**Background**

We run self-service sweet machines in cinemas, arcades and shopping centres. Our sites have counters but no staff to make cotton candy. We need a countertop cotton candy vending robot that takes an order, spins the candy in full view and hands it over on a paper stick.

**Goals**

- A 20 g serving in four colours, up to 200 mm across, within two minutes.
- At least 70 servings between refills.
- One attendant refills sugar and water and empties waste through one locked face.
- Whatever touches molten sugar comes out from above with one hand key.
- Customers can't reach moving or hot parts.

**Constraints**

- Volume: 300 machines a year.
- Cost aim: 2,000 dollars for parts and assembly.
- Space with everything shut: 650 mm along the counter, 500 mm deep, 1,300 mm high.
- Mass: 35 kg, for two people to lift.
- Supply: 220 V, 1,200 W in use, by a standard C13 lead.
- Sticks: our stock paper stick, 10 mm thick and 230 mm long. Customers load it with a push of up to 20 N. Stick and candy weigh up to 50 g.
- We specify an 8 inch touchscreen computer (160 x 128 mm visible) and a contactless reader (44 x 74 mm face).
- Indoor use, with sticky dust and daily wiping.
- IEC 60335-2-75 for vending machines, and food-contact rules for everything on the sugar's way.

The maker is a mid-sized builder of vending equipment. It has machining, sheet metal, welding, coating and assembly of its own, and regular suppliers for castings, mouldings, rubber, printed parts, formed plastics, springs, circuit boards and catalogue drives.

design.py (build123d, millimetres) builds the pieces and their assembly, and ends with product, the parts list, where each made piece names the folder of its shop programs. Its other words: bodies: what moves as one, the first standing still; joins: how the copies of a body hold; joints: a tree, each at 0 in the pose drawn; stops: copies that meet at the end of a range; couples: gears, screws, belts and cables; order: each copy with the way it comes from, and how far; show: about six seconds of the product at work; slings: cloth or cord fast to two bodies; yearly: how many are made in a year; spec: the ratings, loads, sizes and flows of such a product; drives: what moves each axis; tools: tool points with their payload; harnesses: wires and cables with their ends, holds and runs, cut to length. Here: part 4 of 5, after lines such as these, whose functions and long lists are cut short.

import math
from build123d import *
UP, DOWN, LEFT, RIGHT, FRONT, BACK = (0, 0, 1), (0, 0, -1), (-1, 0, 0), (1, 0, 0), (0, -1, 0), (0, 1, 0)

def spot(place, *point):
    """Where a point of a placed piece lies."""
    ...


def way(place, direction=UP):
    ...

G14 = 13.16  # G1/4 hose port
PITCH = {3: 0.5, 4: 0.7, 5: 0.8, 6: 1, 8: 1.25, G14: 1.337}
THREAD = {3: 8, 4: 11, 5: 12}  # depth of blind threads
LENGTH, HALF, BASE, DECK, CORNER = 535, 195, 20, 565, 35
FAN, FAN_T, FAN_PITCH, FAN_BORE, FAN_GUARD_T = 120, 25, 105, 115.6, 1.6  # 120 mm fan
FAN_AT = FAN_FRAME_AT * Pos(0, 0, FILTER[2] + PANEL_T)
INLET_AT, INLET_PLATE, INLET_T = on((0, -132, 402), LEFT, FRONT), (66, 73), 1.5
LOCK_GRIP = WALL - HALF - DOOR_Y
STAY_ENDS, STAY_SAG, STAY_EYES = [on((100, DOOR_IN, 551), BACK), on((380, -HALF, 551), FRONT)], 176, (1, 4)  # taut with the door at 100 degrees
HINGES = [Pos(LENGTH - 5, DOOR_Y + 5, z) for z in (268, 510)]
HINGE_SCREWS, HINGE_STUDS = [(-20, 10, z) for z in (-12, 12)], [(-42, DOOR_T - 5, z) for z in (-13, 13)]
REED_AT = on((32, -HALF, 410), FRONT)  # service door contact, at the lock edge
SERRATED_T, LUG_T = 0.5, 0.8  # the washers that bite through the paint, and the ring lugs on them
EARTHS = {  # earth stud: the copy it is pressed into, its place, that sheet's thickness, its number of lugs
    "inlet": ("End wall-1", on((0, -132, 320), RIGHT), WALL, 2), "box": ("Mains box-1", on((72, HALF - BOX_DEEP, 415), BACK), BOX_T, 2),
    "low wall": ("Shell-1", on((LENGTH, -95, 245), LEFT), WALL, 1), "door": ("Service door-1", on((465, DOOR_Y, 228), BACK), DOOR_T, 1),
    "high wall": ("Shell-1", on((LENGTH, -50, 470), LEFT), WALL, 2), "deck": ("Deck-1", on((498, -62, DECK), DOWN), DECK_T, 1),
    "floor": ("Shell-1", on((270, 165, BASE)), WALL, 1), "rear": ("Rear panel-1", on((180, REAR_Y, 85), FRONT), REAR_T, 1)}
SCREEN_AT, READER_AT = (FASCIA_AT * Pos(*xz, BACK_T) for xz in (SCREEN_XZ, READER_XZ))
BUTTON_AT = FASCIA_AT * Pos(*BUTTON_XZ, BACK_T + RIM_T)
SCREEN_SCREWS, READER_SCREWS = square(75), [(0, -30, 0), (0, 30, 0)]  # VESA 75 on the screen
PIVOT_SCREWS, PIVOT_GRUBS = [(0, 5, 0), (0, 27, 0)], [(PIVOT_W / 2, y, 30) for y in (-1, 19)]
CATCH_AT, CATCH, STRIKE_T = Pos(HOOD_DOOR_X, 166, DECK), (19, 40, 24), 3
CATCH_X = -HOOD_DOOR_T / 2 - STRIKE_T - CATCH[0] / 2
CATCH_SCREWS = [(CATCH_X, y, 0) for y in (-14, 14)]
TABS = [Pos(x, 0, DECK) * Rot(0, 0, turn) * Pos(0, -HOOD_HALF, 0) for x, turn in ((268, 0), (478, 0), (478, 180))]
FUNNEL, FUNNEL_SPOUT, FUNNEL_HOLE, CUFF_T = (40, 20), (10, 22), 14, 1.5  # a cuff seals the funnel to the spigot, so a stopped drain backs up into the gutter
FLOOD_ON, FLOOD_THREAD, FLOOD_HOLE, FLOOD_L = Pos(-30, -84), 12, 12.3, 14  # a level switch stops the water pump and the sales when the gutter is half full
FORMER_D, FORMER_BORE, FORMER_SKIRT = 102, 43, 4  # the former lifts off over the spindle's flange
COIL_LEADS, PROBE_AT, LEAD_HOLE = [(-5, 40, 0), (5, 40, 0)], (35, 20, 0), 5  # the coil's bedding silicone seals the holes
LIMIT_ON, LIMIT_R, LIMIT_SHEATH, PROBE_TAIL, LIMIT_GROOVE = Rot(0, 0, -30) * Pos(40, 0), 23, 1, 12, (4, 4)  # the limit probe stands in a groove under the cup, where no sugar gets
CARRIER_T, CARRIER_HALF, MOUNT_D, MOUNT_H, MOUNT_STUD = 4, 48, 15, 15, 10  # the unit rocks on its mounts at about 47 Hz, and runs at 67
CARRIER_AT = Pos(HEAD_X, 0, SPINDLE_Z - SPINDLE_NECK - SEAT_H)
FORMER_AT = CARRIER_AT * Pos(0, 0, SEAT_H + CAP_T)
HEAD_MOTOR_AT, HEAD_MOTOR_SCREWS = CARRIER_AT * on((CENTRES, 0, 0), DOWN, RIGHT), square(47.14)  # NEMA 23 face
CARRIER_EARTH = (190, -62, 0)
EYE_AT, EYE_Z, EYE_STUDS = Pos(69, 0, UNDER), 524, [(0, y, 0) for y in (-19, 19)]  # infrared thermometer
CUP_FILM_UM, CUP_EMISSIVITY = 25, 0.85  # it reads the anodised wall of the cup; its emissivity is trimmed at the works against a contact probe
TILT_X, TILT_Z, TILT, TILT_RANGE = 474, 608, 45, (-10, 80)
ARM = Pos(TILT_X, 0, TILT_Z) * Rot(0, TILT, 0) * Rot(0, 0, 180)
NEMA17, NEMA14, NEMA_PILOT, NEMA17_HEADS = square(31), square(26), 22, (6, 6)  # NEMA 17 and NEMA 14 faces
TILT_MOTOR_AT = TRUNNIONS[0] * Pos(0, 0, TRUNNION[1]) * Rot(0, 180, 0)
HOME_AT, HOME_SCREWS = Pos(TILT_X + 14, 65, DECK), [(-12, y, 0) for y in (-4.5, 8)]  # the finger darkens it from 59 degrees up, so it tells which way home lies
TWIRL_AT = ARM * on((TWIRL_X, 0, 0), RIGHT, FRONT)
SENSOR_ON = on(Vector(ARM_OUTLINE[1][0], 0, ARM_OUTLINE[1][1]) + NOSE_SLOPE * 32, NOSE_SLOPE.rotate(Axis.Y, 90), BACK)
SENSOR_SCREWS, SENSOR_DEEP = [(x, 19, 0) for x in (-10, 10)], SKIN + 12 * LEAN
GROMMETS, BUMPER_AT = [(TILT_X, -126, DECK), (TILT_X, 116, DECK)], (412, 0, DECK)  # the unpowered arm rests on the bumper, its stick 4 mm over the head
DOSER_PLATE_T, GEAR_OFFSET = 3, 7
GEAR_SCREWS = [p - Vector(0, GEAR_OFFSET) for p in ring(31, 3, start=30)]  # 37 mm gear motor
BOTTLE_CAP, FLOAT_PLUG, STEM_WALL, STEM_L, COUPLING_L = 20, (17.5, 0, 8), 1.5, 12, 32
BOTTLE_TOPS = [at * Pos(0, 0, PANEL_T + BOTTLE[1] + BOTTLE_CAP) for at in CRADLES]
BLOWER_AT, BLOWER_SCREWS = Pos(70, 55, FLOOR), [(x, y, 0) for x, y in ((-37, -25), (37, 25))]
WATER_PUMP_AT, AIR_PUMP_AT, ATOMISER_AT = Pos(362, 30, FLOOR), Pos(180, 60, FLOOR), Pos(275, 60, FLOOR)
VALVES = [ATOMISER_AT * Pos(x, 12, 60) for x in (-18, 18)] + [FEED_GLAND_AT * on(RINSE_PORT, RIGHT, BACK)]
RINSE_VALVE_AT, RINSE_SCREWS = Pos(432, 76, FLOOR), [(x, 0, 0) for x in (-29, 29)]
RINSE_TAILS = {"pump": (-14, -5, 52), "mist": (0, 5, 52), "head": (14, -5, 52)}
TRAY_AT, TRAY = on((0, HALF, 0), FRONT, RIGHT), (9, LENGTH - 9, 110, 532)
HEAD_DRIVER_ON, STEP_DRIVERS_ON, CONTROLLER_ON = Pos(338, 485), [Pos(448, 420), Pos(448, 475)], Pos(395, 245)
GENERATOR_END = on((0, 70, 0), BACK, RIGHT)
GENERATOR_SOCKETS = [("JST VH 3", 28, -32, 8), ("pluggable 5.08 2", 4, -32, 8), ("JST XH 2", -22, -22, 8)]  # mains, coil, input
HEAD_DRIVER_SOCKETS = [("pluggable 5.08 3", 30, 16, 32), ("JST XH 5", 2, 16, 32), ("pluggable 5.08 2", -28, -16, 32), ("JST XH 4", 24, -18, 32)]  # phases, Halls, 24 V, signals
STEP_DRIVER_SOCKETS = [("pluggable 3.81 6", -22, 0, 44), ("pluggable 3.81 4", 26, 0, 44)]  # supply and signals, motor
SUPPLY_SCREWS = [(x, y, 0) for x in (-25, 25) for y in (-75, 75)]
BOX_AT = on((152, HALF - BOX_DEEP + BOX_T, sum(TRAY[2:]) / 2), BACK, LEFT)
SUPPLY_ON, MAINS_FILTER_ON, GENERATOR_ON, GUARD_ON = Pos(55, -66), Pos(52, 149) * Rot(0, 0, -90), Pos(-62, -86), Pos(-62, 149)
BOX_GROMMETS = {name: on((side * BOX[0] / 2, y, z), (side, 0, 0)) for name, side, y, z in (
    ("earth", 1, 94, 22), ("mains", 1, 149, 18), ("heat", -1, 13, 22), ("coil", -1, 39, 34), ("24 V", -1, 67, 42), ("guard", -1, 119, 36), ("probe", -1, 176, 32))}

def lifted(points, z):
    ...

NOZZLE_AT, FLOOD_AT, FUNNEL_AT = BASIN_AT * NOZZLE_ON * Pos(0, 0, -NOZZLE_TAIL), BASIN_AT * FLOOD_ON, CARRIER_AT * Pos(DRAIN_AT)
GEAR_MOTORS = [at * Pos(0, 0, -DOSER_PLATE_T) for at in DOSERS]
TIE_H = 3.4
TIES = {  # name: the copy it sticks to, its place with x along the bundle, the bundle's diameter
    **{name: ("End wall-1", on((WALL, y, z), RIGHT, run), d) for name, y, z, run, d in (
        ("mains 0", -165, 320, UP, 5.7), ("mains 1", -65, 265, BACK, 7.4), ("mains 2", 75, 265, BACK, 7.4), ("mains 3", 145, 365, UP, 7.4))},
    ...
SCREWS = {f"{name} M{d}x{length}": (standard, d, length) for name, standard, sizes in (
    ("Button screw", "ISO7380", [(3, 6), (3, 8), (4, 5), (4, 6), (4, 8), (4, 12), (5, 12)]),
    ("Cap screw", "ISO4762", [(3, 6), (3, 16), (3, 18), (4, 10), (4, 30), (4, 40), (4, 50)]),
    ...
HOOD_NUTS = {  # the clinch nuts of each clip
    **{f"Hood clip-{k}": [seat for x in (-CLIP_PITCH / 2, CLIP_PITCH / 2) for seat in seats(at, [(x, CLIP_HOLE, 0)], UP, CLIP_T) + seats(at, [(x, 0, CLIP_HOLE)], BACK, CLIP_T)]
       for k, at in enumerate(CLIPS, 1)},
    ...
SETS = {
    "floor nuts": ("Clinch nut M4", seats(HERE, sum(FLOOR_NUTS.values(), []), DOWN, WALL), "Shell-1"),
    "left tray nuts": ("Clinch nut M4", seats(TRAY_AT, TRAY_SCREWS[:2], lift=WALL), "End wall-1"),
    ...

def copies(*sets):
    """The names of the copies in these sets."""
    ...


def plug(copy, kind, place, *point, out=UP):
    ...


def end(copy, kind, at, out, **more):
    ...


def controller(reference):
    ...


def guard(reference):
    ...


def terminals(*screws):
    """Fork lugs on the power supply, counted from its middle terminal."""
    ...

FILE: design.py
def earth(name, out, lug=0):
    _, at, sheet, _ = EARTHS[name]
    return end(copies(f"{name} earth stud")[0], "ring M4", spot(at, 0, 0, sheet + SERRATED_T + lug * LUG_T), out, row=way(at))


def unit_plug(copy, place, socket):
    kind, *point = socket
    return {**plug(copy, kind, place, *point), "keyed": "by coding pins"}


def cores(a, b, size, amps, *nets, first=(1, 1), step=(1, 1)):
    """Wires "NET colour" from pin to pin."""
    return [[net.split()[0], f"{a}.{first[0] + k * step[0]}", f"{b}.{first[1] + k * step[1]}", f"{size} {net.split()[1]}", amps] for k, net in enumerate(nets)]


def harness(name, after, ends, runs, wires=(), cables=()):
    stops = {stop for run in runs for stop in (run["via"] if isinstance(run, dict) else run) if isinstance(stop, str)}
    holds = {key: {"tie": copies(key)[0], "at": spot(at, 0, 0, TIE_H + bundle / 2), "along": way(at, RIGHT)} for key, (_, at, bundle) in TIES.items() if key in stops}
    holds.get("arm 1", {}).update(after="Idle stub-1")  # tied before the arm's covers go on
    return {"name": name, "after": after, "ends": ends, "holds": holds, "runs": runs, "wires": list(wires), "cables": list(cables)}


def link(name, after, a, b, via, wires, cover=None):
    return harness(name, after, {"a": a, "b": b}, [covered(cover, "a", *via, "b")], wires)


def covered(cover, *via):
    return {"via": list(via), "cover": cover} if cover else list(via)


def hose(name, after, d, a, b, *via):
    return harness(name, after, {"a": end(a[0], "fitting", *a[1:]), "b": end(b[0], "fitting", *b[1:])}, [["a", *via, "b"]],
                   cables=[{"kind": f"food-grade PU hose {d}x{d - 2}", "d": d, "from": "a", "to": "b"}])


MAINS, PE, PHASES = ("N blue", "L brown"), "PE green-yellow", ("A+ black", "A- green", "B+ red", "B- blue")
GENERATOR = [unit_plug("Induction generator-1", BOX_AT * GENERATOR_ON * GENERATOR_END, socket) for socket in GENERATOR_SOCKETS]
HEAD_DRIVER = [unit_plug("Head driver-1", TRAY_AT * HEAD_DRIVER_ON, socket) for socket in HEAD_DRIVER_SOCKETS]
TILT_DRIVER, TWIRL_DRIVER = ([unit_plug(f"Stepper driver-{k + 1}", TRAY_AT * at, socket) for socket in STEP_DRIVER_SOCKETS] for k, at in enumerate(STEP_DRIVERS_ON))
MAINS_FILTER_AT, THREADED, COIL_TAILS = BOX_AT * MAINS_FILTER_ON, {"fitted_in_place": True}, FORMER_AT * Pos(0, 0, -FORMER_SKIRT - 1)
OUTWARD = {name: [spot(BOX_AT * at, 0, 0, z) for z in (-7, 5)] for name, at in BOX_GROMMETS.items()}  # through the mains box's grommets
INWARD = {name: points[::-1] for name, points in OUTWARD.items()}
RINSE = {name: ("Rinse valve-1", spot(RINSE_VALVE_AT, tail), UP) for name, tail in RINSE_TAILS.items()}
FITTINGS = [(name, spot(at, 0, 0, 18), way(at)) for key in ("manifold fittings", "gland fitting") for name, at in zip(copies(key), SETS[key][1])]

# Rails: 220 V 5.5 A from the inlet (switch, 10 A fuse) through the filter to the coil guard board, which feeds the power supply and, by its relay, the generator.
#   24 V 14.6 A from the power supply to the head driver (7 A peak) and the controller (5 A fuse); 5 V 0.5 A from the controller's converter.
# Tilt motor: stepper driver 1, "Tilt motor". Twirl motor: stepper driver 2, "Arm". Both drivers: J6 and J7, "Step signals".
# Head motor and its Hall sensors: head driver, "Head phases" and "Head halls". Coil: generator, "Coil". Its thermocouple and the head's limit probe: guard J5, "Thermocouples".
# Home and stick sensors, hood lock and its contact: J8, "Arm". Thermometer: J5, "Thermometer". Screen, reader, button, door contact and gutter switch: J9 and J10, "Door".
# Fan: J11, "Fan". Doser motors: J12, "Dosers". Pumps, blower, atomiser, rinse valve and the three float switches: J13, "Air and water".
# The contacts of both doors lie in series (SAFE). They feed the generator's relay, the head driver's enable, and the converter for the stepper drivers'
#   step inputs (ARM5V): with a door open the arm holds still, and no step reaches it.
# Without software, the hood stays locked while the head turns, the relay closes only while it turns, and too hot a head or coil latches the relay open.
# The head has two limits: the thermometer's contact, and the probe under the cup, which still trips when sugar blinds the thermometer.
HARNESSES = [
    link("Inlet earth", "Inlet boot-1", end("Mains inlet-1", "spade 4.8", spot(INLET_AT, 0, -14, -26), RIGHT, after="Mains inlet-1"), earth("inlet", UP),
         [100, (56, -132, 376)], cores("a", "b", "1.5 mm2", 0, PE)),
    harness("Mains", "Coil guard board-1",
            {"inlet": end("Mains inlet-1", "spade 4.8", spot(INLET_AT, 0, 14, -26), RIGHT, row=BACK, pitch=18, after="Mains inlet-1"), "stud": earth("inlet", DOWN, 1),
             "filter": end("Mains filter-1", "spade 6.3", spot(MAINS_FILTER_AT, 0, 36, 18), LEFT, row=UP, pitch=14), "box": earth("box", LEFT)},
            [covered("sleeve", "inlet", 150, (60, -132, 400), (61, -132, 372), "mains 0", 130, "mains 1"), ["stud", 95, "mains 1"], covered("sleeve", "mains 1", 145, "mains 2", 140, "mains 3"),
             covered("sleeve", "mains 3", 150, *INWARD["mains"], "filter"), ["mains 3", 110, *INWARD["earth"], "box"]],
            cores("inlet", "filter", "1 mm2", 5.5, *MAINS) + cores("stud", "box", "1.5 mm2", 0, PE)),
    link("Supply earth", "Coil guard board-1", earth("box", RIGHT, 1), terminals(-2), [65], cores("a", "b", "1.5 mm2", 0, PE)),
    link("Filtered mains", "Coil guard board-1", end("Mains filter-1", "spade 6.3", spot(MAINS_FILTER_AT, 0, -36, 18), RIGHT, row=UP, pitch=14), guard("J1"),
         [65, (163, 171, 482)], cores("a", "b", "1 mm2", 5.5, *MAINS, first=(1, 3), step=(1, -2)), "sleeve"),
    link("Supply feed", "Coil guard board-1", guard("J2"), terminals(-4, -3), [120, (158, 176, 450), "feed", 85], cores("a", "b", "1 mm2", 1.8, *MAINS, first=(3, 2), step=(-2, -1)), "sleeve"),
    link("Generator feed", "Coil guard board-1", guard("J3"), GENERATOR[0], [150, (180, 176, 420)],
         cores("a", "b", "1 mm2", 4.6, "N blue", "L_COIL brown", first=(3, 3), step=(-2, -2)), "sleeve"),
    harness("24 V", "Coil guard board-1", {"supply": terminals(0, 1, 2, 3), "board": controller("J1"), "driver": HEAD_DRIVER[2]},
            [["supply", 90, "rail 1"], covered("sleeve", "rail 1", 150, *OUTWARD["24 V"], "rail 2"), covered("twisted", "rail 2", 140, (335, 155, 335), "board"),
             covered("twisted", "rail 2", 135, (330, 140, 430), "driver")],
            cores("supply", "driver", "AWG16", 5.5, "GND black", "VIN red", step=(3, 1)) + cores("supply", "board", "AWG16", 4, "VIN red", "GND black", first=(3, 1), step=(-1, 1))),
    harness("Head signals", "Coil guard board-1", {"j2": controller("J2"), "j4": controller("J4"), "guard": {**guard("J4"), **THREADED}, "driver": HEAD_DRIVER[3]},
            [["j2", 90, "head signals"], ["j4", 90, "head signals"], ["head signals", 165, *INWARD["guard"], "guard"], ["head signals", 130, (358, 150, 430), "driver"]],
            cores("j2", "guard", "AWG22", 0.1, "+24V red", "GND black", "SAFE orange", "COIL_T white", "PERMIT grey", "HEAD_HOT violet")
            + cores("j4", "driver", "AWG24", 0.02, "SAFE orange", "SPEED yellow", "TACH white", "GND black")),
    link("Heat signal", "Coil guard board-1", controller("J3"), GENERATOR[2], [150, *INWARD["heat"]], cores("a", "b", "AWG24", 0.02, "HEAT yellow", "GND black"), "twisted"),

    harness("Step signals", "Coil guard board-1", {"j6": controller("J6"), "j7": controller("J7"), "tilt": TILT_DRIVER[0], "twirl": TWIRL_DRIVER[0]},
            [["j6", 70, "step signals"], ["j7", 70, "step signals"], ["step signals", 135, (432, 125, 385), "tilt"], ["step signals", 195, (398, 140, 400), (405, 116, 455), "twirl"]],
            [wire for k, (a, b) in enumerate((("j6", "tilt"), ("j7", "twirl")), 1) for wire in cores(a, b, "AWG22", 0.8, "+24V red", "GND black")
             + cores(a, b, "AWG26", 0.03, f"STEP{k} yellow", f"DIR{k} white", "ENABLE grey", "ARM5V violet", first=(3, 3))]),
    link("Head phases", "@tray", end("Head motor-1", "lead", spot(HEAD_MOTOR_AT, 7, -31, -68), BACK), HEAD_DRIVER[0], [130],
         cores("a", "b", "AWG18", 5.5, "U yellow", "V green", "W blue"), "sleeve"),
    link("Head halls", "@tray", end("Head motor-1", "lead", spot(HEAD_MOTOR_AT, -7, -31, -68), BACK), HEAD_DRIVER[1], [135],
         cores("a", "b", "AWG26", 0.02, "H5V red", "HU yellow", "HV green", "HW blue", "HGND black"), "sleeve"),
    link("Coil", "Coil guard board-1", end("Induction coil-1", "lead", spot(COIL_TAILS, 0, COIL_LEADS[0][1], 0), DOWN, row=RIGHT, pitch=10), {**GENERATOR[1], **THREADED},
         [140, (235, 48, 442), "coil", 200, (312, 135, 385), *INWARD["coil"]], cores("a", "b", "2.5 mm2 silicone 600 V", 11, "COIL1 white", "COIL2 white"), "sleeve"),
    harness("Thermocouples", "Coil guard board-1",
            {"winding": end("Induction coil-1", "lead", spot(FORMER_AT * Pos(PROBE_AT), 0, 0, -PROBE_TAIL), DOWN), "head": end("Limit probe-1", "lead", spot(FORMER_AT * LIMIT_ON, 0, 0, -PROBE_TAIL), DOWN),
             "guard": {**guard("J5"), **THREADED}},
            [covered("twisted", "winding", 65, "probe 0"), covered("twisted", "head", 85, "probe 0"), covered("sleeve", "probe 0", 100, "probe", 170, (302, 135, 480), *INWARD["probe"], "guard")],
            cores("winding", "guard", "AWG24 PTFE", 0, "COIL_TC+ green", "COIL_TC- white", first=(1, 3)) + cores("head", "guard", "AWG24 PTFE", 0, "HEAD_TC+ green", "HEAD_TC- white")),
    link("Carrier earth", "@tray", end(copies("carrier earth screw")[0], "ring M4", spot(CARRIER_AT * Pos(CARRIER_EARTH), 0, 0, SERRATED_T), RIGHT, row=UP),
         earth("high wall", DOWN), [155, (490, -55, 415)], cores("a", "b", "1.5 mm2 flex", 0, PE)),
    link("Deck earth", "@deck", earth("deck", FRONT), earth("high wall", FRONT, 1), [135, (505, -98, 515)], cores("a", "b", "1.5 mm2 flex", 0, PE)),
    link("Rear earth", "@tray", earth("floor", LEFT), earth("rear", DOWN), [145, (200, 165, 45)], cores("a", "b", "1.5 mm2 flex", 0, PE)),
    link("Fan", "@tray", end("Fan-1", "lead", spot(FAN_AT, -20, -FAN / 2, FAN_T - 2), BACK), controller("J11"),
         [80, "fan 1", 110, "fan 2", 105, "fan 3", 275, (329, 95, 300), (329, 135, 210)], cores("a", "b", "AWG22", 0.17, "+24V red", "FAN black"), "twisted"),
    harness("Dosers", "@tray",
            {"board": controller("J12"), **{f"m{k}": end(f"Doser motor-{k}", "spade 2.8", spot(at, 0, -GEAR_OFFSET, -57), BACK, row=RIGHT, pitch=22) for k, at in enumerate(GEAR_MOTORS, 1)}},
            [["m1", 130, "dosers 1"], ["m2", 65, "dosers 1"], ["m3", 70, "dosers 2"], ["m4", 85, "dosers 3"],
             ["dosers 1", 65, "dosers 2", 70, "dosers 3"], covered("spiral", "dosers 3", 255, (335, 110, 70), (368, 140, 180), "board")],
            [wire for k in range(1, 5) for wire in cores("board", f"m{k}", "AWG22", 0.2, "+24V red", f"DOSER{k} black", first=(2 * k - 1, 1))]),
    harness("Air and water", "@tray",
            {"board": controller("J13"), "air": end("Air pump-1", "lead", spot(AIR_PUMP_AT, 0, 15.5, 20), BACK), "mist": end("Atomiser-1", "lead", spot(ATOMISER_AT, 0, 30, 15), BACK),
             "blower": end("Sugar blower-1", "lead", spot(BLOWER_AT, 0, 62, 30), BACK), "water": end("Water pump-1", "lead", spot(WATER_PUMP_AT, 0, 15.5, 20), BACK),
             "rinse": end("Rinse valve-1", "lead", spot(RINSE_VALVE_AT, 0, 11, 15), BACK),
             **{name: {**plug(bottle, "JST SM 2", at, FLOAT_PLUG), "keyed": "by a coloured sleeve"} for name, bottle, at in zip(("level", "waste"), ("Water tank-1", "Waste bottle-1"), BOTTLE_TOPS)}},
            [["air", 85, "wet 0", 100, "wet 1"], ["mist", 70, "wet 1"], covered("ties", "wet 1", 130, (400, 122, 28), "wet 3"), ["blower", 80, "blower tie", 105, "wet 0"], ["water", 135, (385, 95, 38), "wet 3"],
             ["rinse", 70, "wet 3"], covered("twisted", "waste", 155, (490, -60, 285), "level 1"),
             covered("twisted", "level", 140, "level 1", 125, "level 2", 110, "level 3", 105, "level 4", 80, "wet 3"), covered("spiral", "wet 3", 145, "wet 2"), ["wet 2", 65, "board"]],
            [wire for k, load in enumerate(("air", "mist", "blower", "water", "rinse")) for wire in cores("board", load, "AWG22", 0.9, "+24V red", f"{load.upper()} black", first=(2 * k + 1, 1))]
            + cores("board", "level", "AWG24", 0.01, "LEVEL white", "GND black", first=(11, 1)) + cores("board", "waste", "AWG24", 0.01, "WASTE yellow", "GND black", first=(13, 1))
            + cores("board", "mist", "AWG24", 0.01, "FULL grey", "GND black", first=(15, 3))),
    link("Thermometer", "@deck", end("Head thermometer-1", "lead", spot(EYE_AT, -5, 10, -22), BACK), controller("J5"),
         [145, "eye 1", 135, "eye 2", 125, "eye 3", 165, (387, 178, 535), "eye 4", 160, (386, 170, 350)], cores("a", "b", "AWG26", 0.01, "+5V red", "GND black", "SDA white", "SCL yellow", "HEAD_HOT violet"), "sleeve"),
    link("Tilt motor", "@deck", end("Tilt motor-1", "lead", spot(TILT_MOTOR_AT, 0, -23.15, -73), DOWN), {**TILT_DRIVER[1], **THREADED},
         [75, Vector(GROMMETS[0]) - Vector(0, 0, 5), "tilt 1", 115, "tilt 2", 200, (TILT_X, 75, 470)], cores("a", "b", "AWG24", 1.5, *PHASES), "sleeve"),
    harness("Arm", "@deck",
            {"motor": end("Twirl motor-1", "lead", spot(TWIRL_AT, 0, -19.6, -29), way(TWIRL_AT, FRONT)),
             "stick": end("Stick sensor-1", "lead", spot(ARM * SENSOR_ON, 0, 14, -SENSOR_DEEP - 8), way(ARM * SENSOR_ON, DOWN)),
             "home": {**plug("Home sensor-1", "JST XH 3", HOME_AT, 0, 13, 11, out=BACK), **THREADED, "after": "@arm"},
             "hood": {**plug("Hood catch-1", "JST XH 4", CATCH_AT, CATCH_X, 0, 0, out=DOWN), **THREADED},
             "driver": {**TWIRL_DRIVER[1], **THREADED}, "board": {**controller("J8"), **THREADED}},
            [["motor", 23, "arm 1"], ["stick", 125, spot(ARM, 40, 0, 38), "arm 1"],
             ["arm 1", 200, (TILT_X, 20, TILT_Z), (TILT_X, 72, TILT_Z), (TILT_X, 118, DECK + 10), (TILT_X, 118, DECK - 6), "arm 2"],
             ["home", 95, (TILT_X + 1, 113, DECK + 4), (TILT_X + 1, 114, DECK - 10), "arm 2"], covered("sleeve", "arm 2", 145, (TILT_X, 160, 525), (TILT_X, 112, 500), "driver"),
             ["arm 2", 140, (495, 182, 520), "arm 3"], ["hood", 125, "arm 3"], covered("sleeve", "arm 3", 105, "arm 4", 80, "board")],
            cores("motor", "driver", "AWG26 silicone", 0.8, *PHASES) + cores("home", "board", "AWG26", 0.02, "+5V red", "GND black", "HOME white")
            + cores("stick", "board", "AWG26 silicone", 0.02, "+5V red", "GND black", "STICK yellow", first=(1, 4))
            + cores("hood", "board", "AWG24", 0.05, "DOOR grey", "SAFE orange", first=(1, 7)) + cores("hood", "board", "AWG22", 0.2, "+24V red", "UNLOCK black", first=(3, 9))),
    harness("Door", "@door",
            {"screen": plug("Touchscreen-1", "JST XH 4", SCREEN_AT, 0, 0, 0, out=DOWN), "reader": plug("Card reader-1", "JST XH 4", READER_AT, 0, 0, 0, out=DOWN),
             "button": end("Start button-1", "lead", spot(BUTTON_AT, 0, 0, -26), BACK), "contact": end("Door contact-1", "lead", spot(REED_AT, 0, 0, -16), BACK),
             "gutter": {**plug("Gutter switch-1", "JST PH 3", FLOOD_AT, 0, 0, -FLOOD_L, out=DOWN), "after": "@basin"}, "j9": controller("J9"), "j10": controller("J10")},
            [["screen", 70, "door 2"], ["reader", 135, "door 1", 150, (430, -185, 455), "door 2"], covered("twisted", "button", 100, "door 0", 105, "door 2"),
             covered("braid", "door 2", 240, (455, -180, 320), (485, -165, 290), "door 3"), covered("braid", "door 3", 130, "door 4", 115, "door 5"),
             covered("twisted", "contact", 150, (42, -160, 438), (78, -125, 438), "contact 1", 125, "contact 2"), ["gutter", 85, (190, -112, 418), "contact 2"],
             covered("sleeve", "contact 2", 125, "contact 3", 125, "contact 4", 105, "contact 5", 100, "door 4"),
             ["door 5", 110, (490, 150, 255), "j9"], ["door 5", 130, (500, 155, 215), "j10"]],
            cores("j9", "screen", "AWG24 silicone", 0.45, "SCREEN red", "GND black", "TX0 yellow", "RX0 white")
            + cores("j9", "reader", "AWG26 silicone", 0.1, "+5V violet", "GND black", "TX1 yellow", "RX1 white", first=(5, 1))
            + cores("j9", "button", "AWG26 silicone", 0.01, "START grey", "GND black", first=(9, 1)) + cores("j10", "contact", "AWG24", 0.05, "LOOP red", "DOOR grey", step=(2, 1))
            + cores("j10", "gutter", "AWG26", 0.02, "+5V violet", "GND black", "GUTTER white", first=(4, 1))),
    link("Door earth", "@door", earth("door", UP), earth("low wall", FRONT), [210, (470, -165, 262)], cores("a", "b", "1.5 mm2 flex", 0, PE)),

    hose("Blower hose", "Water tank-1", 8, ("Sugar blower-1", spot(BLOWER_AT, 0, -63, 30), FRONT), FITTINGS[0], 175, (42, -100, 42)),
    hose("Tank hose", "Tank coupling-1", 6, ("Tank coupling-1", spot(BOTTLE_TOPS[0], 0, 0, COUPLING_L), UP), ("Water pump-1", spot(WATER_PUMP_AT, 0, -11, 73), UP), 330, (410, -75, 280), (366, 0, 190)),
    hose("Pump hose", "Water tank-1", 6, ("Water pump-1", spot(WATER_PUMP_AT, 0, 11, 73), UP), RINSE["pump"], 125, (390, 56, 128)),
    hose("Water hose", "Water tank-1", 6, RINSE["mist"], ("Check valve-2", spot(VALVES[1], 0, 0, 28), UP), 235, (362, 78, 165)),
    hose("Air hose", "Water tank-1", 6, ("Air pump-1", spot(AIR_PUMP_AT, 0, 11, 73), UP), ("Check valve-1", spot(VALVES[0], 0, 0, 28), UP), 145, (218, 72, 150)),
    hose("Sugar hose", "@head", 8, FITTINGS[1], FITTINGS[2], 155, (380, -146, 62), "sugar hose", 300, (320, -45, 185), (225, -5, 265)),
    hose("Rinse hose", "@head", 6, RINSE["head"], ("Check valve-3", spot(VALVES[2], 0, 0, 28), RIGHT), 420, (425, 66, 220), (325, 20, 340)),
    hose("Mist hose", "@basin", 8, ("Atomiser-1", spot(ATOMISER_AT, 0, -16, 72), UP), ("Mist nozzle-1", NOZZLE_AT.position, DOWN), 380, (285, -5, 215), (279, -62, 335)),
    hose("Drain hose", "@head", 12, ("Funnel-1", spot(FUNNEL_AT, 0, 0, -FUNNEL_SPOUT[1]), DOWN), ("Drain coupling-1", spot(BOTTLE_TOPS[1], 0, 0, COUPLING_L), UP),
         417, (140, -10, 360), (215, -24, 338), (340, -20, 316), (415, -12, 294)),  # it falls all the way
]

# Pieces
PINK, STEEL, STAINLESS, ALUMINIUM, GALVANISED = "#f0cfc6 paint", "steel DC01", "stainless steel 304", "aluminium 6061-T6", "galvanised steel DX51D"
MADE = [  # material, finish, pieces
    (STEEL, PINK, ["Shell", "Corner gusset", "Hinge stile", "End wall", "Head rail", "Fan frame", "Service door", "Corner strip", "Hood rail", "Deck tab"]),
    ("aluminium 5052-H32", PINK, ["Deck", "Rear panel", "Rear strip"]),
    (STEEL, "#4c6a7e paint", ["Grille"]),
    (STEEL, "black paint", ["Inlet plate"]),
    (GALVANISED, "zinc steel", ["Canister rack", "Bottle cradle"]),
    ("aluminium 5052-H32", "aluminium", ["Electronics tray", "Mains box", "Supply plate", "Mains cover", "Canister bar"]),
    (STAINLESS, "stainless steel", ["Hood clip", "Corner clip", "Carrier", "Bearing cap", "Feed bracket", "Feed gland", "Feed tube", "Rinse jacket", "Lock cam"]),
    (STAINLESS, "#5c5654 paint", ["Basin", "Gutter hoop", "Drain spigot", "Sight tube", "Mist nozzle"]),  # the paint is a PTFE coat
    ("stainless steel 303", "stainless steel", ["Spindle", "Bearing sleeve", "Drive stub", "Idle stub", "Stick socket"]),
    ("stainless steel 430", "stainless steel", ["Bladed target"]),
    (ALUMINIUM, "anodised aluminium", ["Head cup"]),
    (ALUMINIUM, "aluminium", ["Head cover", "Spindle housing", "Trunnion bracket", "Arm cheek", "Motor plate", "Twirl nose", "Index disc", "Doser plate", "Auger"]),
    (ALUMINIUM, PINK, ["Basin ring"]),
    ("PPS-GF40", "brown plastic", ["Coil former", "Thermal spacer"]),
    ("PTFE", "black plastic", ["Coil cover"]),
    ("acetal (POM)", "white plastic", ["Manifold", "Doser body", "Pilot ring", "Gate plug"]),
    ("PP", "#e4e8ea plastic", ["Canister", "Gate body"]),
    ("ABS", "#f0cfc6 plastic", ["Near arm cover", "Far arm cover", "Near housing", "Far housing"]),
    ("acrylic", "clear", ["Hood roof", "Hood side", "Hood door"]),
    ("acrylic", "white plastic", ["Fascia back", "Fascia rim"]),
    ("acrylic", "#bcc0e2 plastic", ["Fascia face"]),
    ("FR4", "green", ["Controller board", "Coil guard board"]),
]


def threads(d, points, along, depth, male=False, pitch=None):
    return [{"male": male, "d": d, "pitch": pitch or PITCH[d], "from": Vector(p), "to": Vector(p) + Vector(along) * depth} for p in points]


def unit(name, material, finish, grams, tapping=None, **more):
    return {"bought": name, "material": material, "finish": finish, "grams": grams, **({"threads": tapping} if tapping else {}), **more}


def motor(piece, name, finish, grams, shaft_grams, tapping):
    return {piece: unit(name, "steel", finish, grams, tapping), f"{piece} shaft": unit(name, "steel", "steel", shaft_grams)}


CENTRE = [(0, 0, 0)]
FAN_NAME, LOCK_NAME = "axial fan 120 x 120 x 25 with brushless motor, 24 V 4 W, 135 m3/h", "cam lock 19 x 16 with oval head"
HINGE_NAME, PIVOT_NAME = "concealed cabinet hinge, 4 mm pin", "glass door pivot hinge for 5 mm panes, pin 11 mm from the edge, with a lined pressure plate and a stop at 110 degrees"
BOUGHT = {
    **motor("Tilt motor", "NEMA 17 stepper motor 42 x 40, 0.42 N m, 1.5 A, with 10:1 planetary gearbox", "black paint", 520, 12, threads(3, NEMA17, DOWN, 4.5)),
    **motor("Twirl motor", "NEMA 14 stepper motor 35 x 34, 0.18 N m, 0.8 A, with silicone leads", "black paint", 170, 4, threads(3, NEMA14, DOWN, 4.5)),
    **motor("Head motor", "brushless motor 57 x 75, 24 V 125 W, 4000 rpm, 0.3 N m, Hall sensors", "black paint", 780, 13, threads(4, HEAD_MOTOR_SCREWS, DOWN, 7)),
    **motor("Doser motor", "gear motor 37 mm, 24 V, 60 rpm, 0.5 N m", "zinc steel", 158, 7, threads(3, GEAR_SCREWS, DOWN, 3.5)),
    "Fan": unit(FAN_NAME, "PBT-GF30", "black plastic", 101),
    "Fan rotor": unit(FAN_NAME, "PBT-GF30", "dark grey plastic", 70),
    "Fan guard": unit("wire finger guard 120 mm", "steel", "chrome", 32),
    **{f"{axis} bearing {race}": {"bought": f"BEARING {size}"} for axis, size in (("Head", 6003), ("Tilt", 6902), ("Twirl", 6802)) for race in ("inner", "outer")},  # all sealed, 2RS
    "Tilt seal": unit("springless shaft seal 18 x 28 x 5", "rubber NBR", "black rubber", 3),
    "Twirl seal": unit("springless shaft seal 15 x 24 x 5", "rubber NBR", "black rubber", 2),
    "Feed seal": unit("food-grade PTFE lip seal 10 x 16 x 4, 250 C", "PTFE", "white plastic", 1),
    "Feed bush": unit("PTFE-lined stainless plain bush 10 x 12 x 10, 250 C", STAINLESS, "stainless steel", 2.5),
    "Wave washer": unit("wave spring washer for 35 mm bearings, 34.6 x 29 x 0.4, 60 N", "spring steel", "bright steel", 0.9, flexible=True),  # 3 high when free; drawn as the ring it fills
    "Circlip": unit("shaft circlip DIN 471 17 x 1", "spring steel", "blackened steel", 0.8, flexible=True),
    "Gate circlip": unit("shaft circlip DIN 471 20 x 1.2, stainless", "stainless steel 420", "stainless steel", 1.3, flexible=True),
    "Spindle pulley": unit("timing pulley HTD 3M, 40 teeth, 9 mm belt, bore 17", "aluminium 6061", "aluminium", 37, threads(4, [(0, 8.5, 3.75)], BACK, 5.5)),
    "Motor pulley": unit("timing pulley HTD 3M, 40 teeth, 9 mm belt, bore 8", "aluminium 6061", "aluminium", 46, threads(4, [(0, 4, 3.75)], BACK, 10)),
    "Belt": unit("timing belt HTD 3M, 9 wide, endless, 420 long", "rubber CR", "black rubber", 10),
    "Induction coil": unit("silicone-potted litz wire induction coil 96 x 60, 1000 W, with type K thermocouple", "copper", "copper", 140),
    "Limit probe": unit("mineral-insulated type K thermocouple probe 1 mm, ungrounded, bent to order, with leads", STAINLESS, "stainless steel", 2),
    "Ferrite bar": unit("ferrite bar 18 x 12 x 4", "ferrite", "dark grey", 4.1),
    "Door pad": unit("self-adhesive EPDM foam pad 20 x 20", "foam", "black rubber", 0.9),  # 20 thick, drawn squeezed
    **{f"{panel} seal": unit(f"self-adhesive soft foam strip 6 x 16, {length} long", "foam", "black rubber", grams)  # drawn squeezed
       for panel, length, grams in (("Door", 1520, 7), ("Rear", 2100, 10))},
    "Door buffer": unit("rubber stop buffer 15 x 25 with M4 x 10 stud", "rubber NBR", "light grey rubber", 7, threads(4, CENTRE, DOWN, MOUNT_STUD, True)),
    "Stop pin": {"bought": "ISO2338 6x24"},
    "Dowel": {"bought": "ISO2338 3x8"},
    "Stop sleeve": unit("rubber buffer sleeve 5.8 x 10 x 14, for a 6 mm pin, 80 Shore A", "rubber NBR", "black rubber", 0.9, flexible=True),
    "Thumb screw": unit("knurled thumb screw DIN 464 M4 x 8", STAINLESS, "stainless steel", 8, threads(4, CENTRE, DOWN, 8, True)),
    "Door stay": unit("low-stretch door check cord 3 mm, 490 long, with a plain and a tapped M4 eye", "polyester", "black rubber", 5,
                      threads(4, [STAY_ENDS[1].position], FRONT, STAY_EYES[1])),
    # mounts and feet are rubber bonded to steel, each drawn as one piece
    "Rubber mount": unit("rubber buffer mount 15 x 15 M4, two studs 10 mm, 40 Shore A", "zinc steel", "black rubber", 8.2,
                         threads(4, CENTRE, DOWN, MOUNT_STUD, True) + threads(4, [(0, 0, MOUNT_H)], UP, MOUNT_STUD, True)),
    "Foot": unit("rubber machine foot 32 x 20 with M8 x 20 stud", "zinc steel", "black rubber", 34, threads(8, CENTRE, UP, 20, True)),
    "Air filter": unit("washable filter pad 136 x 124 x 7", "foam", "#3d5566 plastic", 4),
    "Handle": unit("recessed snap-in pull handle 144 x 44", "ABS", "black plastic", 22),
    "Mains inlet": unit("IEC appliance inlet with switch and fuse, C14, 10 A, snap-in, 1.5 mm", "PA6 V0", "black plastic", 30),
    "Inlet boot": unit("insulating boot for switched IEC inlets, side exit", "soft PVC", "black rubber", 19, flexible=True),
    "Hinge frame leaf": unit(HINGE_NAME, "steel", "zinc steel", 58, threads(4, HINGE_SCREWS, FRONT, 9)),
    "Hinge door leaf": unit(HINGE_NAME, "steel", "zinc steel", 36),
    "Lock barrel": unit(LOCK_NAME, "zinc", "chrome", 48, threads(19, CENTRE, DOWN, 16, True, 1)),
    "Lock plug": unit(LOCK_NAME, "zinc", "chrome", 24, threads(4, [(0, 0, -LOCK_GRIP - 1.8)], UP, 8.8)),
    "Lock nut": unit("panel nut M19 x 1", "steel", "zinc steel", 3, threads(19, CENTRE, UP, 3, pitch=1)),
    "Door contact": unit("reed switch M8 x 1, 48 V 0.5 A, with leads", "brass", "nickel", 9, threads(8, CENTRE, DOWN, 16, True, 1)),
    "Contact nut": {"bought": "ISO4035 M8x1"},
    "Door magnet": {"bought": "MAGNET 10x3"},
    "Touchscreen": unit("8 inch touchscreen computer, 24 V 10 W, VESA 75", "glass", "#5f86d8 plastic", 480, threads(4, SCREEN_SCREWS, UP, 7)),
    "Card reader": unit("contactless card reader module, 5 V 0.5 W", "ABS", "#b9bdb0 plastic", 45, threads(4, READER_SCREWS, UP, 7)),
    "Start button": unit("piezo push button 30 mm, 24 V 0.2 A, with leads", STAINLESS, "#8c8ca4 paint", 40, threads(30, CENTRE, DOWN, 16, True, 1.5)),
    "Button nut": unit("panel nut M30 x 1.5", "brass", "nickel", 9, threads(30, CENTRE, UP, 4, pitch=1.5)),
    "Pivot plate": unit(PIVOT_NAME, STAINLESS, "chrome", 26, threads(3, PIVOT_SCREWS, UP, 5)),
    "Pivot shoe": unit(PIVOT_NAME, "zinc", "chrome", 110, threads(4, PIVOT_GRUBS, LEFT, 3.8)),
    "Pressure plate": unit(PIVOT_NAME, STAINLESS, "chrome", 12),
    "Hood catch": unit("permanent magnet lock, 150 N, released by 24 V 4 W, with reed switch 48 V 0.5 A", "steel", "nickel", 95, threads(3, CATCH_SCREWS, UP, THREAD[3])),
    "Strike": unit("clip-on strike plate with pull for 5 mm panes", "stainless steel 430", "chrome", 41),
    "Stick sensor": unit("reflective photo sensor, 5 V 20 mA, with leads", "ABS", "black plastic", 8, threads(3, lifted(SENSOR_SCREWS, -SENSOR_DEEP), DOWN, 7)),
    "Home sensor": unit("slotted photo sensor, 9 mm slot, 5 V 20 mA", "PC", "black plastic", 6, threads(3, HOME_SCREWS, UP, 6.5)),
    "Head thermometer": unit(f"infrared temperature sensor module, 8-14 um, 5 degree field, adjustable emissivity set to {CUP_EMISSIVITY}, "
                             "I2C and a limit contact that opens at 230 C, 5 V 10 mA, with leads", "aluminium", "black paint", 35),
    "Arm bumper": {"bought": "FOOT 10x3", "finish": "clear"},
    "Paper stick": unit("paper stick 10 x 230", "paper", "white", 7, prop=True),
    "Funnel": unit("stainless funnel 40 mm, with a spout for 10 mm hose", STAINLESS, "stainless steel", 11),
    "Funnel cuff": unit("food-grade silicone reducing cuff 40 x 12", "silicone", "light grey rubber", 4, flexible=True),
    "Gutter switch": unit("optical liquid level sensor M12 x 1 with its seal, 5 V 15 mA, 125 C", "PPSU", "#d9b36a plastic", 4, threads(FLOOD_THREAD, CENTRE, DOWN, FLOOD_L, True, 1)),
    "Switch nut": unit("panel nut M12 x 1", "PA6", "black plastic", 0.6, threads(FLOOD_THREAD, CENTRE, UP, 4, pitch=1)),
    "Funnel grommet": unit("snap-in silicone grommet 14 x 10 x 4", "silicone", "black rubber", 1, flexible=True),
    "Deck grommet": unit("snap-in silicone grommet 16 x 12 x 2", "silicone", "black rubber", 1.2, flexible=True),
    "Box grommet": unit("snap-in silicone grommet 16 x 12 x 1.2", "silicone", "black rubber", 1.1, flexible=True),
    "Canister cap": unit("airtight snap-on jar cap 44 mm with liner", "LDPE", "white plastic", 4, flexible=True),
    "Water tank": unit("square bottle 1.5 l with vented cap, dip tube, coupling stem and plug-in float switch", "HDPE", "#dfe9f0 plastic", 110),
    "Waste bottle": unit("square bottle 1.5 l with vented cap, coupling stem and plug-in float switch", "HDPE", "#dfe9f0 plastic", 105),
    **{f"{line} coupling": unit(f"shut-off quick coupling with thumb latch, for {d} mm hose", "acetal (POM)", "white plastic", grams) for line, d, grams in (("Tank", 6, 5), ("Drain", 12, 8))},
    "Rinse valve": unit("3/2 solenoid valve for drinking water, 24 V 3 W, with leads", "PA6", "black plastic", 70),
    "Sugar blower": unit("diaphragm air blower 24 V 20 W, 45 l/min", "aluminium", "dark grey paint", 430),
    "Water pump": unit("peristaltic water pump 24 V 5 W, 80 ml/min", "PA6", "blue plastic", 110),
    "Air pump": unit("diaphragm air pump 24 V 4 W, 5 l/min", "PA6", "grey plastic", 90),
    "Atomiser": unit("ultrasonic atomiser chamber 24 V 15 W, with float switch", "PP", "white plastic", 135, threads(5, [(x, 12, 60) for x in (-18, 18)], DOWN, 6)),
    "Check valve": unit("push-in check valve M5, 6 mm tube", STAINLESS, "stainless steel", 12, threads(5, CENTRE, DOWN, 5, True)),
    "Hose fitting": unit("push-in fitting G1/4, 8 mm tube, stainless", STAINLESS, "stainless steel", 19, threads(G14, CENTRE, DOWN, 8, True)),
    "Power supply": unit("switching power supply 220 V to 24 V, 350 W, 14.6 A, with terminal cover", "aluminium", "aluminium", 760, threads(4, SUPPLY_SCREWS, UP, 4.5)),
    "Mains filter": unit("mains filter 250 V 10 A, tabs 6.3, earthed by its case", "steel", "nickel", 120),
    "Induction generator": unit("induction heating generator 220 V 1000 W, adjustable and set to draw 950 W at most, with overheat cut-out and isolated input", "aluminium", "black paint", 560),
    "Head driver": unit("brushless motor driver 24 V 10 A, braking while its 24 V enable input is off", "aluminium", "black paint", 150),
    "Stepper driver": unit("microstepping driver 24 V 2.2 A, current preset by its maker", "ABS V0", "black plastic", 90),
    "Earth lock washer": unit("serrated lock washer DIN 6798 A 4.3", "spring steel", "zinc steel", 0.1),
    "Cam washer": unit("thick washer DIN 7349 4.3", "steel", "zinc steel", 1.2),
    "Tie mount": unit("self-adhesive cable tie mount 12.5 x 12.5", "PA6", "white plastic", 0.3),
    **{f"O-ring {size}": {"bought": f"ORING {size}", "material": "silicone"} for size in ("10x1.5", "17x1.5", "29.5x2.5", "98x2")},  # drawn stretched as fitted
    "O-ring 9.5x1.5": unit("O-ring 9.5 x 1.5, soft food-grade silicone, 40 Shore A", "silicone", "light grey rubber", 0.07, flexible=True),
    "O-ring 13.5x1.5": {"bought": "ORING 13.5x1.5", "material": "rubber FKM"},
    "Stainless clinch nut": {"bought": "CLINCH M4", "material": "stainless steel 420", "finish": "stainless steel"},  # hardened, for stainless sheet
    "Clinch stud": {"bought": "STUD M4x10", "finish": PINK},
    **{name: {"bought": code} for name, code in {
        "Tray stud": "STUD M4x10", "Clinch nut M3": "CLINCH M3", "Clinch nut M4": "CLINCH M4", "Standoff M3x8": "STANDOFF M3x8", "Standoff M4x16": "STANDOFF M4x16",
        "Nut M4": "ISO4032 M4", "Nyloc nut M4": "ISO10511 M4", "Nut M8": "ISO4032 M8", "Nylon washer": "NYLON M4"}.items()},
    **{name: {"bought": f"{standard} M{d}x{length}", "material": STAINLESS, "finish": {"Ring": PINK, "Grille": "#4c6a7e paint"}.get(name.split()[0], "stainless steel")}
       for name, (standard, d, length) in SCREWS.items()},
}


# Order of assembly
def numbered(piece, count):
    return [f"{piece}-{k + 1}" for k in range(count)]


def put(names, source=None, travel=40, then=()):
    step = {"put": [names] if isinstance(names, str) else names}
    if then:
        return {**step, "path": [Vector(source) * travel, *then]}
    return {**step, "from": Vector(source), "travel": travel} if source else step


def fit(*sets, travel=15, only=slice(None), then=()):
    """Steps that bring the copies of these sets in along their own axes."""
    steps = []
    for key in sets:
        ways = {}
        for name, at in list(zip(copies(key), SETS[key][1]))[only]:
            ways.setdefault(tuple(round(v, 6) for v in way(at)), []).append(name)
        steps += [put(names, source, travel, then) for source, names in ways.items()]
    return steps


def stick_mounts(*hosts):
    return fit(*(name for name, (host, *_) in TIES.items() if host in hosts), travel=45)


def group(name, *steps):
    return {"group": name, "steps": [s for step in steps for s in (step if isinstance(step, list) else [step])]}


def earthing(*names):
    """The nuts are run on loose, and tightened once their lugs are on."""
    return fit(*(f"{name} earth {part}" for name in names for part in ("washer", "nut")))


def put_clips(source, *names):
    return [put(f"@{name.lower()}", source) for name in names]


def bearing(axis, k):
    return [f"{axis} bearing inner-{k}", f"{axis} bearing outer-{k}"]


AHEAD, BY_DOOR, BY_REAR = way(TWIRL_AT), (0, -400, 0), (0, 300, 0)
ORDER = [
    *(group(copy.lower(), put(copy), fit(f"{copy} nuts", travel=8)) for copy in HOOD_NUTS),
    group("fan frame", put("Fan frame-1"), fit("fan nuts")),
    group("end wall", put("End wall-1"), fit("wall nuts", "left tray nuts", "left posts", "inlet earth stud"), put("@fan frame", RIGHT)),
    put("Shell-1"), *fit("floor nuts", "right tray nuts", "right posts", "low wall earth stud", "high wall earth stud", "floor earth stud"),
    put(["Corner gusset-1", "Hinge stile-1"], BACK), put("Corner gusset-2", FRONT),
    put(numbered("Head rail", 2), LEFT), put("@end wall", LEFT, 90),
    *stick_mounts("Shell-1", "End wall-1", *numbered("Head rail", 2)),
    put(copies("feet"), DOWN, 25), *fit("foot nuts", travel=25), *earthing("inlet", "low wall", "high wall", "floor"), put("Door pad-1", FRONT),
    put("Air filter-1", UP, 100), put(["Fan-1", "Fan rotor-1"], RIGHT), put("Fan guard-1", RIGHT), *fit("fan screws", travel=35),
    put("Grille-1", LEFT), put("Inlet plate-1", LEFT), *fit("grille screws", "inlet screws"), put("Mains inlet-1", LEFT), put("Inlet boot-1", RIGHT),
    put("Handle-1", LEFT), put("Handle-2", RIGHT), put("Door contact-1", FRONT), put("Contact nut-1", BACK),

    *(group(f"auger {k + 1}", put(f"Auger-{k + 1}"), fit("auger seals", travel=20, only=slice(k, k + 1))) for k in range(4)),
    *(group(f"doser {k + 1}", put([f"Doser motor-{k + 1}", f"Doser motor shaft-{k + 1}"]), put(f"Doser plate-{k + 1}", FRONT),
            fit("gear motor screws", only=slice(3 * k, 3 * k + 3)), put(f"Pilot ring-{k + 1}", FRONT), put(f"@auger {k + 1}", FRONT), fit("auger grubs", only=slice(k, k + 1)),
            put(f"Doser body-{k + 1}", FRONT, 70), fit("doser plate screws", only=slice(2 * k, 2 * k + 2)), fit("spout seals", only=slice(k, k + 1))) for k in range(4)),
    group("sugar", put("Manifold-1"), fit("doser seals", "manifold fittings"), [put(f"@doser {k + 1}", UP) for k in range(4)], fit("doser screws", travel=55)),
    put("@sugar", UP, 60), *fit("manifold screws", travel=50), group("rack", put("Canister rack-1"), fit("rack nuts")),
    put("@rack", UP, 80), *fit("rack screws", travel=40, then=[BY_DOOR]), *stick_mounts("Canister rack-1"),
    put("Bottle cradle-2", UP, 65, [BY_DOOR]), put("Bottle cradle-1", UP, 65, [BY_DOOR]), put(["Sugar blower-1", "Water pump-1", "Air pump-1", "Atomiser-1", "Rinse valve-1"], UP),
    *fit("cradle screws", "pump screws", travel=100, then=[BY_REAR]),
    put(numbered("Check valve", 2), UP), put("Waste bottle-1", UP, 65, [BY_DOOR]), put("Water tank-1", UP, 65, [BY_DOOR]), put(["Tank coupling-1", "Drain coupling-1"], UP, 15),

    group("spindle", put("Spindle-1"), fit("feed bushes", travel=20), put("Feed seal-1", UP), put(bearing("Head", 1), DOWN, 90), put("Bearing sleeve-1", DOWN, 80),
          put(bearing("Head", 2), DOWN, 45), put("Circlip-1", DOWN)),
    group("coil", put("Coil former-1"), fit("ferrites", "former seal", travel=25), put("Limit probe-1", UP), put("Induction coil-1", UP)),
    group("feed", put("Feed gland-1"), put("Feed tube-1", UP, 50), put("Rinse jacket-1", UP, 170), fit("gland mounts", "lower gland nuts"), put("Check valve-3", RIGHT),
          put("Feed bracket-1", UP, 150), fit("upper gland nuts")),
    group("head", put("Carrier-1"), put("Spindle housing-1", UP), fit("seat screws"), fit("carrier earth washer", "carrier earth screw"), stick_mounts("Carrier-1"),
          put("Wave washer-1", UP, 60), put("@spindle", UP, 95), put("Bearing cap-1", FRONT, 70), put("@coil", UP, 50), fit("former screws", travel=25),
          put(["Head motor-1", "Head motor shaft-1"], UP), fit("head motor screws"), put(["Spindle pulley-1", "Motor pulley-1"], DOWN),
          fit("spindle grub", "motor grub"), {"put": ["Belt-1"], "in_place": "wound"},  # endless: walked over the flanges with the motor slid in
          put("@feed", DOWN, 140), fit("feed bracket screws", "gland fitting"), put("Funnel grommet-1", UP, 10), put("Funnel-1", UP), put("Funnel cuff-1", UP, 15)),
    *fit("mounts", "lower mount nuts", travel=25), put("@head", UP, 230), *fit("upper mount nuts", travel=25),

    group("mains box", put("Mains box-1"), fit("box nuts", "guard posts", "box earth stud"), fit("box grommets", travel=8), earthing("box"), stick_mounts("Mains box-1")),
    group("supply", put("Power supply-1"), put("Supply plate-1", FRONT), fit("supply screws")),
    group("tray", put("Electronics tray-1"), fit("unit nuts", "controller posts", "box studs"), stick_mounts("Electronics tray-1"), put("@mains box", FRONT), fit("box locknuts"),
          put(["Head driver-1", *numbered("Stepper driver", 2), "Controller board-1"], FRONT), fit("unit screws", "controller screws")),
    put("@tray", BACK, 90), *fit("tray screws"),
    put("@supply", BACK, 120), put(["Mains filter-1", "Induction generator-1", "Coil guard board-1"], BACK, 120), *fit("supply plate screws", "mains unit screws", "guard screws", travel=100),

    group("socket", put("Stick socket-1"), fit("grip rings", travel=20), put(bearing("Twirl", 1), -AHEAD), put(bearing("Twirl", 2), AHEAD)),
    group("far cover", put("Far arm cover-1"), put("Stick sensor-1", FRONT), fit("sensor screws", only=slice(1))),
    group("drive trunnion", put("Trunnion bracket-1"), put(bearing("Tilt", 1), BACK), put("Tilt seal-1", BACK),
          put(["Tilt motor-1", "Tilt motor shaft-1"], FRONT), fit("tilt motor screws", travel=25)),
    group("idle trunnion", put("Trunnion bracket-2"), put(bearing("Tilt", 2), FRONT), put("Tilt seal-2", FRONT), fit("stop pin", "stop sleeve")),
    group("dowelled plate", put("Motor plate-1"), fit("cheek dowels")),

    group("arm", put("Twirl nose-1"), put("@socket", AHEAD, 50), put("Twirl seal-1", AHEAD), put("@dowelled plate", -AHEAD),
          put(["Twirl motor-1", "Twirl motor shaft-1"], -AHEAD), fit("twirl motor screws", "socket grub", travel=20), stick_mounts("Twirl motor-1"),
          put("Arm cheek-1", FRONT), put("Arm cheek-2", BACK), fit("cheek screws"), put("Drive stub-1", FRONT), put("Idle stub-1", BACK), fit("stub screws"),
          put("@far cover", BACK, 90), put("Near arm cover-1", FRONT, 60), fit("cover screws"), fit("sensor screws", only=slice(1, 2)),
          put("@drive trunnion", FRONT), fit("stub grub"), put("@idle trunnion", BACK), put("Index disc-1", BACK), fit("disc grub")),
    group("deck", put("Deck-1"), fit("deck nuts", "deck studs", "deck earth stud", "grommets"), earthing("deck"), put("Head thermometer-1", DOWN), fit("thermometer nuts"),
          put(["Home sensor-1", "Hood catch-1", "Arm bumper-1"], UP), put(["Pivot plate-1", "Pivot shoe-1", "Pressure plate-1"], UP), fit("deck unit screws", "lower pivot screws"), stick_mounts("Deck-1"),
          put_clips(UP, "Deck tab-4", "Deck tab-5"), fit("housing foot screws"), put("@arm", UP), fit("trunnion screws"), put(["Near housing-1", "Far housing-1"], UP, 80), fit("housing screws")),
    put("@deck", UP, 60), *fit("ledge nuts", travel=20, only=slice(2), then=[(30, 0, 0), BY_DOOR]), *fit("ledge nuts", travel=20, only=slice(2, 4), then=[(-35, 0, 0), BY_DOOR]),

    *(group(f"gate {k + 1}", put(f"Gate plug-{k + 1}"), *(fit("gate seals", travel=45, only=slice(n, n + 1)) for n in (2 * k, 2 * k + 1))) for k in range(4)),
    *(group(f"canister {k}", put(f"Canister-{k}"), put(f"Gate body-{k}", DOWN), put(f"@gate {k}", FRONT, 55), put(f"Gate circlip-{k}", BACK),
            put(f"Canister cap-{k}", UP, 15)) for k in range(1, 5)),
    *(put(f"@canister {k}", UP, 20, [BY_DOOR]) for k in range(1, 5)), put("Canister bar-1", UP, 25, [BY_DOOR]), *fit("bar screws"),
    group("face", put("Fascia face-1"), put("Start button-1", FRONT), put("Button nut-1", BACK)),
    group("door", put("Service door-1"), put("Corner strip-1", BACK), fit("door studs", "door earth stud"), earthing("door"),
          [put([f"Hinge frame leaf-{k}", f"Hinge door leaf-{k}"], BACK) for k in (1, 2)], fit("hinge nuts"),
          put(["Lock barrel-1", "Lock plug-1"], FRONT), put("Lock nut-1", BACK), put("Lock cam-1", BACK), fit("cam washer", "cam screw"), put(["Door magnet-1", "Door seal-1"], BACK),
          put("Fascia back-1", FRONT), put("Fascia rim-1", FRONT), put(["Touchscreen-1", "Card reader-1"], FRONT), fit("fascia screws", "screen screws"),
          put("@face", FRONT), stick_mounts("Service door-1"), put("Door stay-1", BACK), fit("stay locknut")),
    put("@door", RIGHT, 13, [BY_DOOR]),
    *(step for k, at in enumerate(HINGES) for step in fit("hinge screws", travel=30, only=slice(2 * k, 2 * k + 2), then=[(0, 0, 85 - at.position.Z), BY_REAR, (-30, 0, 0), BY_REAR])),
    *fit("stay screw", travel=30, then=[(-120, 100, 0), (0, 0, 100)]),
    group("basin", put("Basin-1"), put("Gutter hoop-1", UP), put("Drain spigot-1", DOWN), put("Sight tube-1", LEFT), put("Mist nozzle-1", UP),
          put("Gutter switch-1", UP), put("Switch nut-1", DOWN)),
    put("@basin", UP, 145), put("Basin ring-1", UP), *fit("ring screws"),  # deck and flange are masked where they meet, which earths the basin
    group("cup", put("Head cup-1"), put("Bladed target-1", DOWN), fit("target screws")),
    put("Coil cover-1", UP, 90), put("Thermal spacer-1", UP, 70), put("@cup", UP, 70), put("Head cover-1", UP, 60), *fit("cup screws", travel=45),
    group("rear", put("Rear panel-1"), put("Rear strip-1", FRONT), fit("rear earth stud"), earthing("rear"), put("Rear seal-1", FRONT)),
    put("Mains cover-1", BACK), *fit("box cover screws"), put("@rear", BACK), *fit("rear screws"),

    *put_clips(UP, *numbered("Corner clip", 2), *numbered("Deck tab", len(TABS))), *fit("hood foot screws"),
    put("Hood door-1", UP, 50), *fit("lower pivot grubs"), put("Strike-1", BACK, 50), put(["Pivot plate-2", "Pivot shoe-2", "Pressure plate-2"], UP, 50), *fit("upper pivot grubs"),
    group("buffered rail", put("@hood rail-1"), put("Door buffer-1", RIGHT), fit("buffer nut")),
    put("@buffered rail", UP), *fit("upper pivot screws"), put("Hood side-1", UP, 60), put("Hood side-2", BACK),
    *put_clips(BACK, "Hood clip-1", "Hood clip-3"), *put_clips(FRONT, "Hood clip-2", "Hood clip-4"), *fit("side pads", "side screws", travel=8),
    put("Paper stick-1", AHEAD), put("Hood roof-1", (-1, 0, 1)), *fit("roof pads", "roof screws"),
]

DOSER_JOINTS, GATE_JOINTS = ([f"{name} {k + 1}" for k in range(4)] for name in ("doser", "gate"))


def hinge(name, base, at, axis, **more):
    return {"name": name, "type": "hinge", "on": base, "moves": name, "at": Vector(at), "axis": Vector(axis), **more}


product = {
    "name": "Countertop cotton candy robot",
    "yearly": 300,
    "pieces": {**{name: {"folder": name.lower().replace(" ", "_"), "material": material, "finish": finish} for material, finish, names in MADE for name in names}, **BOUGHT},
    "bodies": {
        "cabinet": ["Shell-1"],
        "tilt": ["Arm cheek-1", "Arm cheek-2", "Drive stub-1", "Idle stub-1", "Index disc-1", "Tilt motor shaft-1", *numbered("Tilt bearing inner", 2),
                 "Motor plate-1", "Twirl motor-1", "Twirl nose-1", *numbered("Twirl bearing outer", 2), "Twirl seal-1", "Stick sensor-1",
                 "Near arm cover-1", "Far arm cover-1",
                 *copies("twirl motor screws", "cheek dowels", "cheek screws", "stub screws", "sensor screws", "cover screws", "stub grub", "disc grub",
                         *(name for name, (host, *_) in TIES.items() if host == "Twirl motor-1"))],
        "twirl": ["Stick socket-1", "Twirl motor shaft-1", *numbered("Twirl bearing inner", 2), "Paper stick-1", *copies("grip rings", "socket grub")],
        "head": ["Spindle-1", *numbered("Head bearing inner", 2), "Bearing sleeve-1", "Circlip-1", "Thermal spacer-1", "Bladed target-1", "Head cup-1",
                 "Head cover-1", "Spindle pulley-1", "Feed seal-1", *copies("cup screws", "target screws", "feed bushes", "spindle grub")],
        "head motor": ["Head motor shaft-1", "Motor pulley-1", *copies("motor grub")],
        **{name: [f"Auger-{k + 1}", f"Doser motor shaft-{k + 1}", copies("auger grubs")[k], copies("auger seals")[k]] for k, name in enumerate(DOSER_JOINTS)},
        **{name: [f"Gate plug-{k + 1}", f"Gate circlip-{k + 1}", *copies("gate seals")[2 * k:2 * k + 2]] for k, name in enumerate(GATE_JOINTS)},
        "fan": ["Fan rotor-1"],
        "service door": ["Service door-1", "Corner strip-1", *numbered("Hinge door leaf", 2), "Lock barrel-1", "Lock nut-1", "Door magnet-1", "Door seal-1", "Fascia back-1",
                         "Fascia rim-1", "Fascia face-1", "Touchscreen-1", "Card reader-1", "Start button-1", "Button nut-1",
                         *copies("door studs", "door earth stud", "door earth washer", "door earth nut", "hinge nuts", "stay locknut", "fascia screws", "screen screws",
                                 *(name for name, (host, *_) in TIES.items() if host == "Service door-1"))],
        "lock": ["Lock plug-1", "Lock cam-1", *copies("cam washer", "cam screw")],
        "hood door": ["Hood door-1", *numbered("Pivot shoe", 2), *numbered("Pressure plate", 2), "Strike-1", *copies("lower pivot grubs", "upper pivot grubs")],
    },
    "joins": [
        # spot welds on laps; the corner strips are TIG welded and ground flush, and the basin's hoop and tubes are seam welded
        *([name, "Shell-1", "weld"] for name in (*numbered("Corner gusset", 2), "Hinge stile-1")),
        *([name, "Basin-1", "weld"] for name in ("Gutter hoop-1", "Drain spigot-1", "Sight tube-1", "Mist nozzle-1")),
        ["End wall-1", "Shell-1", "weld"], ["Fan frame-1", "End wall-1", "weld"],
        *([rail, wall, "weld"] for rail in numbered("Head rail", 2) for wall in ("End wall-1", "Shell-1")),
        ["Corner strip-1", "Service door-1", "weld"], ["Rear strip-1", "Rear panel-1", "weld"],
        ["Feed tube-1", "Feed gland-1", "solder"],  # silver brazed by torch through the hose port, square in a jig
        ["Rinse jacket-1", "Feed gland-1", "glue"],  # after the brazing, with a retaining compound for drinking water
        *([name, host[0], "glue" if piece in ("Tie mount", "Ferrite bar") else "press"] for key, (piece, _, *host) in SETS.items() if host for name in copies(key)),
        *(["Induction coil-1", bar, "glue"] for bar in copies("ferrites")), ["Limit probe-1", "Coil former-1", "glue"],  # bedded in silicone for 250 C
        ["Coil cover-1", "Coil former-1", "rests"],  # pushed over the former's O-ring
        ["Door seal-1", "Service door-1", "glue"], ["Rear seal-1", "Rear panel-1", "glue"], ["Inlet boot-1", "Mains inlet-1", "press"], ["Feed seal-1", "Spindle-1", "press"],
        *([grommet, "Mains box-1", "snap"] for grommet in copies("box grommets")),
        ["Tank coupling-1", "Water tank-1", "snap"], ["Drain coupling-1", "Waste bottle-1", "snap"],
